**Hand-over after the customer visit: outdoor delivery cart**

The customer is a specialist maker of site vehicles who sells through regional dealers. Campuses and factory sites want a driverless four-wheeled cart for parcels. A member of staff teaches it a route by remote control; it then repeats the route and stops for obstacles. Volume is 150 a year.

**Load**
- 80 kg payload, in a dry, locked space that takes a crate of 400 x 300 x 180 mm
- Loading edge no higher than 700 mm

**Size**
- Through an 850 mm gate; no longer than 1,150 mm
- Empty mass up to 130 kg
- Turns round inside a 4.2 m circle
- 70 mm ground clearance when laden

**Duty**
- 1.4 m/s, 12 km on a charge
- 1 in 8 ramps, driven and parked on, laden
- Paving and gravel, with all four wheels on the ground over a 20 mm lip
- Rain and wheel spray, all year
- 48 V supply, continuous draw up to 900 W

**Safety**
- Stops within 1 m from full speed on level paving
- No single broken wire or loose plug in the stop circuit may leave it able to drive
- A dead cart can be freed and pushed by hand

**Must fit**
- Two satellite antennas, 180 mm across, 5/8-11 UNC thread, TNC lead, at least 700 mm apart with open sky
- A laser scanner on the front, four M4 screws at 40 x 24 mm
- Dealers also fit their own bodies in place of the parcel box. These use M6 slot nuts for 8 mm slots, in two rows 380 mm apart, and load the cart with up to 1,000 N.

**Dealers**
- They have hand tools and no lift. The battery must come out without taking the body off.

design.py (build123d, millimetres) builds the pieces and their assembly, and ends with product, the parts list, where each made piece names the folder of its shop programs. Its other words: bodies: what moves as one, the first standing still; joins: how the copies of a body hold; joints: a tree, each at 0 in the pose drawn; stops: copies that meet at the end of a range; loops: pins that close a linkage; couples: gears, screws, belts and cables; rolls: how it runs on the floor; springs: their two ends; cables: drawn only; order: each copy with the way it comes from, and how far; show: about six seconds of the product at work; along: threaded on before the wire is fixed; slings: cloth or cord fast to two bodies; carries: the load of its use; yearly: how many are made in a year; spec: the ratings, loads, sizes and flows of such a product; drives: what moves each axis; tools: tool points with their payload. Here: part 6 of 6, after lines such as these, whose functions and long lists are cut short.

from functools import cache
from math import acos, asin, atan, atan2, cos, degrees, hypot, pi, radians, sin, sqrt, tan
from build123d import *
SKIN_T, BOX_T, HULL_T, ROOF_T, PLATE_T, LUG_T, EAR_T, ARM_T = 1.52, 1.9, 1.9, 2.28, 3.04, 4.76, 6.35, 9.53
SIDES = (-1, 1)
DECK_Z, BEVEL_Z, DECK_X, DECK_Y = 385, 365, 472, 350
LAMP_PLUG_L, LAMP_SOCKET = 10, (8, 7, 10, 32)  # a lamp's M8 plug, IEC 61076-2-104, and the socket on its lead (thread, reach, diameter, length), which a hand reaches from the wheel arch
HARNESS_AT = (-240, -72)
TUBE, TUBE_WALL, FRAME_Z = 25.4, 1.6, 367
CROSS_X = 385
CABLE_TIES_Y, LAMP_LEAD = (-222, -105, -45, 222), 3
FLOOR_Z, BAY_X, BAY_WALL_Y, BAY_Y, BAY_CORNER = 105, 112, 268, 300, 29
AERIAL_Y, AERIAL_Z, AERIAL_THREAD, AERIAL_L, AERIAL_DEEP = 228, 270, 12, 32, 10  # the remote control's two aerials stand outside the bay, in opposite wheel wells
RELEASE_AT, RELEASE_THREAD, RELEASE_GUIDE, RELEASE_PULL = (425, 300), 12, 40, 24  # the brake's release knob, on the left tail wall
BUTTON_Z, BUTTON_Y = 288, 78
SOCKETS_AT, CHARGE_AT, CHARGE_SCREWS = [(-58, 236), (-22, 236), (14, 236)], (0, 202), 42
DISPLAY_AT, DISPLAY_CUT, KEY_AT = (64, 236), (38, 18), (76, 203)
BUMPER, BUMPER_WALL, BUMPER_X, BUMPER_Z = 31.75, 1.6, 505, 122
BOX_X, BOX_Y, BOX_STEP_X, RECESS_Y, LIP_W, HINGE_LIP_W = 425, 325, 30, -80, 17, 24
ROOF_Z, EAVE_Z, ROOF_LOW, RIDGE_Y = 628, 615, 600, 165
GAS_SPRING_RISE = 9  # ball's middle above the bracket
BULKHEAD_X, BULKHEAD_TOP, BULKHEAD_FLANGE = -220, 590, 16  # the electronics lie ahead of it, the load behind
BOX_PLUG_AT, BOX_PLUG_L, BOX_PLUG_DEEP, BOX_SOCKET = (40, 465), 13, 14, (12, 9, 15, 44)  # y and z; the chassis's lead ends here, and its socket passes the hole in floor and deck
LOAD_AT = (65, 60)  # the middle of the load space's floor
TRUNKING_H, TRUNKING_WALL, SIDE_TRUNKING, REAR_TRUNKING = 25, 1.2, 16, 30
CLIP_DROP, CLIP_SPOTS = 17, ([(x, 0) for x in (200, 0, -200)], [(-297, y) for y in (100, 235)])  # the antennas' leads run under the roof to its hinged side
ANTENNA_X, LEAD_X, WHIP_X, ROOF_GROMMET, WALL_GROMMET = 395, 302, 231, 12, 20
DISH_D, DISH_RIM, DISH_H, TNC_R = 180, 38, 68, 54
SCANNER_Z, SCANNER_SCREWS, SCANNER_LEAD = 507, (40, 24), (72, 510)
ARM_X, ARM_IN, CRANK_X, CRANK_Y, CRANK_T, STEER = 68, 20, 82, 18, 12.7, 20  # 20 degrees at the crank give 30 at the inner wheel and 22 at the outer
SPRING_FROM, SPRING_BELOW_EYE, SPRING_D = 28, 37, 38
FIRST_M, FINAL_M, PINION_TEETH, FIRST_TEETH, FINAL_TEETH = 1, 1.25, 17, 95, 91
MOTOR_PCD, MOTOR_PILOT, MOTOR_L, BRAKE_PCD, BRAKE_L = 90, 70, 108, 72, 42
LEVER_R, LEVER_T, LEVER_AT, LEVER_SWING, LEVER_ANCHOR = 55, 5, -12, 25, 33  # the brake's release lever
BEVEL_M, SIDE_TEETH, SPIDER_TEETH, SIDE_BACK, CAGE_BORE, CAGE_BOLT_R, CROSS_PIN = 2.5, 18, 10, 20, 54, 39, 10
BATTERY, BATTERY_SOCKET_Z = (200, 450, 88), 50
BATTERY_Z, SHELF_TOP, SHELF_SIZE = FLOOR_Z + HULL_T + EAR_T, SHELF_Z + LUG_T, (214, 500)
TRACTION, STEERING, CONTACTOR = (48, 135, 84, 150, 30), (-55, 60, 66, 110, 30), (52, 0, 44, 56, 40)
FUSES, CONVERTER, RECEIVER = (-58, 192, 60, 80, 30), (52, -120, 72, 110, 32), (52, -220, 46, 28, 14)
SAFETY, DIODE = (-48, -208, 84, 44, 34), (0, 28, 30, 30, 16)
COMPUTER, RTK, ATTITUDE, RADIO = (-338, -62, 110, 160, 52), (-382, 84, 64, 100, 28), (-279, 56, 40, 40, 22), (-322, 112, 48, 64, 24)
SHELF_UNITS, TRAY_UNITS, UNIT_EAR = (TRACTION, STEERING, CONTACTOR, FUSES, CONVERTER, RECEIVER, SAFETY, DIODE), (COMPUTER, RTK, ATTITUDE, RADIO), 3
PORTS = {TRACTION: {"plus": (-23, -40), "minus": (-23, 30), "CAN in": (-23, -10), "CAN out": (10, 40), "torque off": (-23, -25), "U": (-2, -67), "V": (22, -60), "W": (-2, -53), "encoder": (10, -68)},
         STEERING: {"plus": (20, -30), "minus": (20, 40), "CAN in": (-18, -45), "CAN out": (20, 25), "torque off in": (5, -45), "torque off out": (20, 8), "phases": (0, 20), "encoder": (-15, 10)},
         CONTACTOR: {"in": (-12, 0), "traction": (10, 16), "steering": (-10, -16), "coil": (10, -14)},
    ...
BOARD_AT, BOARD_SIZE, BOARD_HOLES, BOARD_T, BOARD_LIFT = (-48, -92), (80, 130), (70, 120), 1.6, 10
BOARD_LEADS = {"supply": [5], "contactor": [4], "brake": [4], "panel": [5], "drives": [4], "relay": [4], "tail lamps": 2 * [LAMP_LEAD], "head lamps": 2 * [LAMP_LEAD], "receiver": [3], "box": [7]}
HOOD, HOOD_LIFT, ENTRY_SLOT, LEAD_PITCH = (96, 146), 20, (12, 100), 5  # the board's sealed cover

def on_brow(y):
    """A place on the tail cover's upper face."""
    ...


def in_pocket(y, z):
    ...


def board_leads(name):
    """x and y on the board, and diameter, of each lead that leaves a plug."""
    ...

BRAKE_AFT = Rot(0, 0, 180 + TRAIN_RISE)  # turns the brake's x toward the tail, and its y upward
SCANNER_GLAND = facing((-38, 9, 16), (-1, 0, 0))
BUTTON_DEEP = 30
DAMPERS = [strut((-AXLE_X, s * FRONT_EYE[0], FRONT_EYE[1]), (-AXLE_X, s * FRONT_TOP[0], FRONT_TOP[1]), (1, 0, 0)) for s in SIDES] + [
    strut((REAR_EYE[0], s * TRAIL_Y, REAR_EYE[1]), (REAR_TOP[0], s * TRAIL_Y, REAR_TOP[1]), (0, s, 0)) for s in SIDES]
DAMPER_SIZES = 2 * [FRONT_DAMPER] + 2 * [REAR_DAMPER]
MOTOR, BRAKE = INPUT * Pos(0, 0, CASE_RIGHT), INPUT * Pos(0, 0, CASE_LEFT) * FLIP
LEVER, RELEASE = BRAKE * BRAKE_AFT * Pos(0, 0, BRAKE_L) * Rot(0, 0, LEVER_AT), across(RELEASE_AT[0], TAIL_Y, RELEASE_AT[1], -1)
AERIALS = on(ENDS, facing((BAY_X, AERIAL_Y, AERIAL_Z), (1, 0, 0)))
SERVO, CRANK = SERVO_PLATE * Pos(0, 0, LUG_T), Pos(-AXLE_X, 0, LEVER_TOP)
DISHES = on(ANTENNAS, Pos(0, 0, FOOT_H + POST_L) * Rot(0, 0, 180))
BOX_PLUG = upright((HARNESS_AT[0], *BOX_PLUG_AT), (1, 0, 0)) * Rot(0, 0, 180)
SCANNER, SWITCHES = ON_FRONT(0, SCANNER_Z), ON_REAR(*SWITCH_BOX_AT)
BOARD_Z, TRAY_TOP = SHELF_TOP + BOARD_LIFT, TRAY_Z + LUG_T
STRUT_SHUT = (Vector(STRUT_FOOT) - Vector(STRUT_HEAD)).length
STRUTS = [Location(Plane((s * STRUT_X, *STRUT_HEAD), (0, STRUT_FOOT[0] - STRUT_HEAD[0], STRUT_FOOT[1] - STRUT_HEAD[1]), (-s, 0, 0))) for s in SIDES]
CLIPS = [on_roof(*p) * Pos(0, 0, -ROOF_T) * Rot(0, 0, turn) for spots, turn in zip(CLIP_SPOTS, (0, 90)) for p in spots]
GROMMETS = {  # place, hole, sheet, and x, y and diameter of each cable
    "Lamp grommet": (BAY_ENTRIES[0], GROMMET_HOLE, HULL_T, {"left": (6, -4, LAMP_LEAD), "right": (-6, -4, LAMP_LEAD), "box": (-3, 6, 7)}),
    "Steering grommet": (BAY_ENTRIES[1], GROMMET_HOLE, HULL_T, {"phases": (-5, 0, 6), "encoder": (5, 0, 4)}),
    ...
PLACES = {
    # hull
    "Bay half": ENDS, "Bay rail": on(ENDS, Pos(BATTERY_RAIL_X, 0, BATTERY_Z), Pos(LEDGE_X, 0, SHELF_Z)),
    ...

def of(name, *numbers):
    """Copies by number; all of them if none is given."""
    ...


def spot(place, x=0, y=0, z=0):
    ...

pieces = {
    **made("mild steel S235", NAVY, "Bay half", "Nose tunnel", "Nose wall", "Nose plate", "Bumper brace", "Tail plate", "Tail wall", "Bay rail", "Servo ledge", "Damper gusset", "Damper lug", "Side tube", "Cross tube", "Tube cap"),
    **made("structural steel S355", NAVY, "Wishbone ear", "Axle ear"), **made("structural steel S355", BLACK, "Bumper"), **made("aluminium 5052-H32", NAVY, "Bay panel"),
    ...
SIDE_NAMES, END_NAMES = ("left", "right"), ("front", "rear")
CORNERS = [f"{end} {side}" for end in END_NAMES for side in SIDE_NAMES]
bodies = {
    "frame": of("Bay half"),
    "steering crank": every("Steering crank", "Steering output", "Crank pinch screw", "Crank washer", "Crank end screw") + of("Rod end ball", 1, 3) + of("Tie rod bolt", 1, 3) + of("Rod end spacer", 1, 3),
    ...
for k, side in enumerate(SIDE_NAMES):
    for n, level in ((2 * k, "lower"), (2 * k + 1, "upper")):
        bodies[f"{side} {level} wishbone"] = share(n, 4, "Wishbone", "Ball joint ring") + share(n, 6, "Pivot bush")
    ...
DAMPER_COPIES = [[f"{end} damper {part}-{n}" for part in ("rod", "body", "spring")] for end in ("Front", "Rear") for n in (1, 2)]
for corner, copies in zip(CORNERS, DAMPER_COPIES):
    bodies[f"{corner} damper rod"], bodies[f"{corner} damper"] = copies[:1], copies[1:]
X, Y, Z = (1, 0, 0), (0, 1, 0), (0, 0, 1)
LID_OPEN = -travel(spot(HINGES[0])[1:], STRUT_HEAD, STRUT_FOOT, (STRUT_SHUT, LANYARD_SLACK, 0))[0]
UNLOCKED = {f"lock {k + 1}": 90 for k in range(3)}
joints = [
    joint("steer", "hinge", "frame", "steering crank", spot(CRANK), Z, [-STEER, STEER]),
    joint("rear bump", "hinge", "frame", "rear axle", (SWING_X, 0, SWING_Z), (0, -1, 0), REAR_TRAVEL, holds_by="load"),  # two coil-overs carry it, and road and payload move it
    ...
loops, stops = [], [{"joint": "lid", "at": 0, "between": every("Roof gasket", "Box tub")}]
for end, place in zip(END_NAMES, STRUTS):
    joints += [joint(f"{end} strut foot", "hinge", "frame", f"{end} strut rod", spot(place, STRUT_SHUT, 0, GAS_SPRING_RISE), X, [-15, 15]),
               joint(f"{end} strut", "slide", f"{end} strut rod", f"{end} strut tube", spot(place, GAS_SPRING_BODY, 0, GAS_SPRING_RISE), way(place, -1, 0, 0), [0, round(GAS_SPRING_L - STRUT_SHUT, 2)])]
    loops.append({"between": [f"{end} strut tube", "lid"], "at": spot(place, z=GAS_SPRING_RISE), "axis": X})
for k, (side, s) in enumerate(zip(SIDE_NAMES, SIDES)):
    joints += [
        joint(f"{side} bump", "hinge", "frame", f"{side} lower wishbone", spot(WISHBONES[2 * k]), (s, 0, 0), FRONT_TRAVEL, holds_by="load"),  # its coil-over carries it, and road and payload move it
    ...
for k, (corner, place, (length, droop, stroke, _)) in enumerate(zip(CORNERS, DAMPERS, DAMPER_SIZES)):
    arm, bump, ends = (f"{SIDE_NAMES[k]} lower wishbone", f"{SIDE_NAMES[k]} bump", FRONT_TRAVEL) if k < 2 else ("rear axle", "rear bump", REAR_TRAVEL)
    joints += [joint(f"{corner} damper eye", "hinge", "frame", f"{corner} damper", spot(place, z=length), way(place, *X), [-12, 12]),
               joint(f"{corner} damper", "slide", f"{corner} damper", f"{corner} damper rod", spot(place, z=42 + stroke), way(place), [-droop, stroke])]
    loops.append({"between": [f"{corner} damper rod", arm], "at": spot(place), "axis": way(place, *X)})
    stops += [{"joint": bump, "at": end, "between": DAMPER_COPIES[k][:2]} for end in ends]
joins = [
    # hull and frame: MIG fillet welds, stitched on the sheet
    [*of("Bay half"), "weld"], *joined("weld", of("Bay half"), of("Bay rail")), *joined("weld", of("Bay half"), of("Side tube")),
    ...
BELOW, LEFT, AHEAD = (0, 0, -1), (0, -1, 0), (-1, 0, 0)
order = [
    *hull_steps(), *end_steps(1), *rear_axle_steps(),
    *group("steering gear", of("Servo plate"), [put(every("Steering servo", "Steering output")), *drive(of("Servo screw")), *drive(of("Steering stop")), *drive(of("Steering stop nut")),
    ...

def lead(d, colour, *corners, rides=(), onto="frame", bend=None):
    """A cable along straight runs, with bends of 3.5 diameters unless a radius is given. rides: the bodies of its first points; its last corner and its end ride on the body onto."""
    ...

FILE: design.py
def port(unit, name):
    dx, dy = PORTS[unit][name]
    return unit[0] + dx, unit[1] + dy, (TRAY_TOP if unit in TRAY_UNITS else SHELF_TOP) + unit[4]


def plug(name, k=0):
    x, y, _ = board_leads(name)[k]
    return BOARD_AT[0] + x, BOARD_AT[1] + y, BOARD_Z + BOARD_T


def rise(point, z):
    return point, (point[0], point[1], z)


def hop(d, colour, a, b, z):
    return lead(d, colour, *rise(a, z), *rise(b, z)[::-1])


def jumper(d, colour, a, b, over_shelf):
    """Between two units of the driver shelf, low enough to leave the bay with it."""
    return hop(d, colour, a, b, SHELF_TOP + over_shelf)


def into(place, x=0, y=0, z=0, source=BELOW, run=40):
    """The last corner and the end of a cable that comes to a point of a piece from that side."""
    return spot(place, *(Vector(x, y, z) + Vector(source) * run)), spot(place, x, y, z)


def bore(name, cable, *heights):
    """Points along a cable's bore in a grommet, so far outside the sheet."""
    place, _, _, bores = GROMMETS[name]
    return [spot(place, *bores[cable][:2], z) for z in heights]


def from_bay(name, cable, colour, start, *rest, run=30, onto="frame"):
    """From a plug up to the height of a bore in a bay grommet, through it, and so far straight on."""
    d = GROMMETS[name][3][cable][2]
    inside, outside = bore(name, cable, -5 * d, run)
    return lead(d, colour, *rise(start, inside[2]), *[inside] * (start[1] != inside[1]), outside, *rest, onto=onto)


def from_battery(x, top):
    y, z = SHELF_SIZE[1] / 2 + 20, BATTERY_Z + BATTERY_SOCKET_Z
    return (x, BATTERY[1] / 2 + 8, z), (x, y, z), (x, y, top)


def to_aerial(k):
    """From the remote receiver, along the bay's wall."""
    start, (corner, end) = rise(port(RECEIVER, f"aerial {k + 1}"), AERIAL_Z), into(AERIALS[k], z=-AERIAL_DEEP, run=12)
    return lead(2.5, "black", *start, *[(corner[0], *start[1][1:])] * k, corner, end)


def to_lamp(k):
    """Along the outer face of a cross tube, under its cable ties."""
    name, start, side = ("Lamp grommet", "Tail grommet")[k // 2], plug(("head lamps", "tail lamps")[k // 2], k % 2), SIDE_NAMES[k % 2]
    run, z = CROSS_X + (TUBE + LAMP_LEAD) / 2 - BAY_X, FRAME_Z - TUBE / 2
    x, y, _ = bore(name, side, run)[0]
    return from_bay(name, side, "black", start, (x, y, z), (x, SIDES[k % 2] * 245, z), *into(PLACES["Lamp socket"][k], z=LAMP_SOCKET[3], source=Z, run=14), run=run)


def panel_link(a, deep_a, b, deep_b):
    """The panel's lead goes on from unit to unit with the same cores, 0.25 mm2, since the sockets' 24 V runs in it."""
    return lead(*BOARD_LEADS["panel"], "black", *into(a, z=-deep_a, run=22)[::-1], *into(b, z=-deep_b, run=22))


def under_lid(d, outside, lane, socket):
    """An antenna's lead, from above the roof: through the clips to the hinged side, then down in a loop that lets the lid open, and to its socket."""
    x, y, _ = outside[-1]
    across_roof = [spot(CLIPS[-1], run, lane, -CLIP_DROP) for run in (-68, 55)]
    (lane_x, _, z), (_, far, _) = across_roof
    on_lid = [*outside[:-1], (x, y, z), *[(lane_x, y, z)] * (x != lane_x), *across_roof]
    near, low, top = far - 75, TRAY_TOP + 10, 490 + lane
    return lead(d, "black", *on_lid, (lane_x, far, low), (lane_x, near, low), (lane_x, near, top), *rise(socket, top)[::-1], rides=["lid"] * len(on_lid))


def from_antenna(k):
    outside = [spot(DISHES[k], TNC_R, 0, 4), spot(DISHES[k], TNC_R, 0, -42), *bore(("Front roof grommet", "Rear roof grommet")[k], "antenna", 22, 0)]
    return under_lid(4.5, outside, (LEAD_PITCH, -LEAD_PITCH)[k], port(RTK, f"antenna {k + 1}"))


def along_trunking(cable, x):
    """From x, ahead of the bulkhead, to the switch box."""
    inside, end = bore("Switch box grommet", cable, 3 - REAR_TRUNKING, 14)
    y = BOX_Y - BOX_T - SIDE_TRUNKING / 2
    return (x, y, end[2]), (BOX_X - 7, y, end[2]), inside, end

def bowden(d, start, end, **bodies_at):
    """The brake's release cable: its sheath, or the wire in it."""
    anchor = BRAKE * BRAKE_AFT * Pos(LEVER_R, LEVER_ANCHOR, BRAKE_L + LEVER_T / 2)
    return lead(d, "black", start, spot(RELEASE, z=-90), spot(anchor, y=55), end or spot(anchor), bend=40, **bodies_at)


PANEL_CHAIN = [(on_brow(-BUTTON_Y), BUTTON_DEEP), *[(socket, 18) for socket in PLACES["Accessory socket"]], (in_pocket(*DISPLAY_AT), 16), (in_pocket(*KEY_AT), 18), (in_pocket(*CHARGE_AT), 22)]
# Power button: its latching contact closes the battery's on/off loop, and the pack's own switch makes the 48 V live.
# 48 V, 60 A peak: battery, 40 A fuse, contactor, then the traction driver (45 A peak, 6 mm2, and a 6 mm2 core for each phase) and the steering driver (15 A peak, 4 mm2); all returns meet on the fuse block's minus bar.
# 48 V, 10 A, two cores each: charge socket to battery through the diode, which keeps its pins dead, and its own fuse; fuse block to the converter, ahead of the contactor, so that the computer stays on after a stop.
# 24 V, 10 A: converter to the controller board, which has a self-resetting fuse for each branch. Its switches work contactor coil, brake and lamps; its plugs feed the safety relay, the tail panel and, through the switch box, the computer.
# The computer feeds the scanner's 24 V in the lead that brings its data.
# 5 V, 0.5 A: the board's regulator feeds its logic and the remote receiver; the computer's USB feeds satellite receiver, inertial unit and radio; the receiver feeds both antennas.
# Traction motor and its encoder and Hall sensors: traction driver. Steering servo and its absolute encoder: steering driver.
# Drive CAN: board, both drivers, computer and the battery's charge counter; it has no socket outside.
# Accessory CAN: a second bus from the board to the tail panel's sockets and the gauge. The board passes the counter's readings on to it, and takes no drive command from it.
# Remote control: a coaxial lead from the receiver to each of its two aerials.
# Box and lamps: their leads end in screwed sockets, so that box and deck lift off the chassis with its harness in place.
# Stop button: each of its two closed contacts has a channel of the safety relay. The relay's contacts are the only supply of contactor coil and brake, and of both drivers' torque-off inputs:
# pressing the button cuts both drives twice over and lets the brake's springs close. The relay stays off until the start button is pressed, whose lead runs through the contactor's mirror contact.
# Interlock, 5 V 4 mA: the switch on the brake's release lever and the charge socket's pilot contact lie in series, and both are closed to run.
# Pulling the knob, plugging the charger in, a broken core or a loose plug opens the loop, which holds contactor and brake coil off whatever the microcontroller does.
cables = [
    lead(6, "red", *from_battery(-25, 326), *rise(port(FUSES, "plus"), 326)[::-1]), lead(6, "black", *from_battery(-8, 318), *rise(port(FUSES, "minus"), 318)[::-1]),
    lead(3, "blue", *from_battery(10, 335), *bore("Drive grommet", "power", -16, 16), (170, 100, 332), (330, 90, 332), *into(on_brow(BUTTON_Y), z=-BUTTON_DEEP, run=40)),
    lead(4, "blue", *from_battery(25, 310), *rise(port(TRACTION, "CAN out"), 310)[::-1]),
    jumper(6, "red", port(FUSES, "main"), port(CONTACTOR, "in"), 60), jumper(6, "red", port(CONTACTOR, "traction"), port(TRACTION, "plus"), 60),
    jumper(6, "black", port(FUSES, "traction minus"), port(TRACTION, "minus"), 50), jumper(5, "red", port(CONTACTOR, "steering"), port(STEERING, "plus"), 57),
    jumper(5, "black", port(FUSES, "steering minus"), port(STEERING, "minus"), 47), jumper(5, "red", port(FUSES, "converter"), port(CONVERTER, "48 V"), 49),
    jumper(5, "red", port(CONVERTER, "24 V"), plug("supply"), 50), jumper(4, "black", plug("contactor"), port(CONTACTOR, "coil"), 54), jumper(4, "blue", plug("drives"), port(STEERING, "CAN in"), 47),
    jumper(4, "blue", port(STEERING, "CAN out"), port(TRACTION, "CAN in"), 44), jumper(3, "black", plug("receiver"), port(RECEIVER, "S.BUS"), 56), jumper(4, "yellow", plug("relay"), port(SAFETY, "board"), 48),
    jumper(4, "yellow", port(SAFETY, "torque off"), port(STEERING, "torque off in"), 52), jumper(4, "yellow", port(STEERING, "torque off out"), port(TRACTION, "torque off"), 44),
    jumper(5, "red", port(DIODE, "out"), port(FUSES, "charger"), 49),
    *[from_bay("Drive grommet", phase, "orange", port(TRACTION, phase), *into(MOTOR, 0, 48, z, Y, 80), onto="rear axle") for phase, z in zip("UVW", (25, 32, 39))],
    from_bay("Drive grommet", "encoder", "black", port(TRACTION, "encoder"), *into(MOTOR, 0, 22, MOTOR_L + 8, Y, 75), onto="rear axle"),
    from_bay("Tail grommet", "brake", "black", plug("brake"), *into(BRAKE, 0, -43.5, 30, LEFT, 60), onto="rear axle"),
    from_bay("Steering grommet", "phases", "orange", port(STEERING, "phases"), *into(SERVO, 38, 10, 128, X)),
    from_bay("Steering grommet", "encoder", "black", port(STEERING, "encoder"), *into(SERVO, 38, -10, 128, X)),
    from_bay("Drive grommet", "charger", "red", port(DIODE, "in"), (200, 20, 305), (330, 0, 305), *into(PLACES["Charge socket"][0], z=-22), run=16),
    from_bay("Tail grommet", "stop", "yellow", port(SAFETY, "stop button"), *into(on_brow(0), z=-45, run=30), run=240),
    from_bay("Tail grommet", "panel", "black", plug("panel"), *into(on_brow(-BUTTON_Y), z=-BUTTON_DEEP, run=45), run=240),
    *[panel_link(*a, *b) for a, b in zip(PANEL_CHAIN, PANEL_CHAIN[1:])], *[to_lamp(k) for k in range(4)],
    bowden(5, spot(RELEASE, z=-RELEASE_GUIDE), None, onto="rear axle"),
    bowden(1.5, spot(RELEASE, z=4 - RELEASE_GUIDE), spot(LEVER, LEVER_R, 0, LEVER_T / 2), rides=["release knob", "frame", "rear axle", "brake lever"]),
    lead(7, "black", *rise(plug("box"), bore("Lamp grommet", "box", 0)[0][2]), *bore("Lamp grommet", "box", -HARNESS_AT[0] - BAY_X), (*HARNESS_AT, BOX_PLUG_AT[1]), spot(PLACES["Box socket"][0], z=BOX_SOCKET[3])),
    lead(7, "black", spot(BOX_PLUG, z=-BOX_PLUG_DEEP), spot(BOX_PLUG, z=-60), *along_trunking("in", BULKHEAD_X - 28)),
    lead(4, "black", *rise(port(COMPUTER, "24 V and CAN"), 500), *along_trunking("out", BULKHEAD_X - 28)),
    hop(4, "black", port(COMPUTER, "USB 1"), port(RTK, "USB"), 486), hop(4, "black", port(COMPUTER, "USB 2"), port(ATTITUDE, "USB"), 486), hop(4, "black", port(COMPUTER, "USB 3"), port(RADIO, "USB"), 486),
    lead(5, "black", spot(SCANNER * SCANNER_GLAND), *bore("Scanner grommet", "scanner", 18, -72), *rise(port(COMPUTER, "Ethernet"), SCANNER_LEAD[1])[::-1]),
    to_aerial(0), to_aerial(1), from_antenna(0), from_antenna(1),
    under_lid(2.5, [(WHIP_X + 18, 0, ROOF_Z + 4), (WHIP_X + 45, 0, ROOF_Z + 3), *bore("Rear roof grommet", "whip", 11, 0)], 0, port(RADIO, "antenna")),
    *[lead(1, "black", spot(dish, TNC_R + 4, 4, 4), spot(dish, TNC_R + 16, 12, -15), spot(dish, TNC_R + 16, 12, -37), rides=["lid"] * 3) for dish in DISHES],  # the dust caps' tethers
]

product = {
    "name": "Outdoor delivery cart",
    "yearly": 150,
    "pieces": pieces, "bodies": bodies, "joins": joins, "joints": joints, "loops": loops, "stops": stops, "cables": cables, "order": order,
    "couples": [{"follows": "countershaft", "drive": "drive", "ratio": -FINAL_TEETH / PINION_TEETH, "between": ["Countershaft-1", "Final gear-1"]},
                {"follows": "motor", "drive": "countershaft", "ratio": -FIRST_TEETH / PINION_TEETH, "between": ["Input shaft-1", "First wheel-1"]},
                *[{"follows": f"spider {n}", "drive": "differential", "ratio": SIDE_TEETH / SPIDER_TEETH, "between": [f"Spider gear-{n}", "Side gear-1"]} for n in (1, 2)],
                {"follows": "right half shaft", "drive": "spider 1", "ratio": -SPIDER_TEETH / SIDE_TEETH, "between": ["Side gear-2", "Spider gear-1"]},
                {"follows": "brake lever", "drive": "brake release", "ratio": LEVER_SWING / RELEASE_PULL, "cable": True}],
    "slings": [[copy, "frame", "lid"] for copy in of("Lid lanyard")],
    "springs": [{"copy": copies[2], "from": [f"{corner} damper rod", spot(place, z=SPRING_FROM)], "to": [f"{corner} damper", spot(place, z=size[0] - SPRING_BELOW_EYE)]}
                for corner, copies, place, size in zip(CORNERS, DAMPER_COPIES, DAMPERS, DAMPER_SIZES)]
    + [{"copy": copy, "from": ["lid", spot(place, z=GAS_SPRING_RISE)], "to": ["frame", spot(place, STRUT_SHUT, 0, GAS_SPRING_RISE)]} for copy, place in zip(of("Gas spring rod"), STRUTS)],
    "drives": [{"joint": "drive", "by": ["Traction motor-1", "Traction rotor-1"], "rated": 59, "peak": 150, "speed": 600, "brake": True},  # 2.07 N m x 29.9 x 0.96; 100 rpm gives 1.6 m/s
               {"joint": "steer", "by": ["Steering servo-1", "Steering output-1"], "rated": 28, "peak": 45, "speed": 60}],  # 0.64 N m x 50 x 0.9; the driver limits peak and speed
    "rolls": {"along": [-1, 0, 0], "wheels": [["front left wheel", "Tyre-1"], ["front right wheel", "Tyre-2"], ["drive", "Tyre-3"], ["drive", "Tyre-4"]], "driven_by": "drive"},
    "tools": [{"on": "Box tub-1", "at": [*LOAD_AT, DECK_Z + BOX_T], "payload_kg": 80}],
    "carries": [{"on": ["Deck rail-1", "Deck rail-2"], "newtons": 1000}],  # the payload, and the box that holds it
    "show": [{"move": {"drive": -270}, "seconds": 1}, {"move": {"steer": STEER, "drive": -450, "differential": 45}, "seconds": 1},
             {"move": {"steer": -STEER, "drive": -690, "differential": 0}, "seconds": 1.3}, {"move": {"steer": 0, "drive": -840, "left bump": 6, "rear bump": 5}, "seconds": 0.8},
             {"move": {"drive": -900, "left bump": 0, "rear bump": 0}, "seconds": 0.6}, {"move": UNLOCKED, "seconds": 0.4}, {"move": {"lid": LID_OPEN}, "seconds": 1.4}],
    "spec": {"grams": 100000, "size": [2 * BUMPER_X, None, None], "volts": 48, "watts": 900},
}
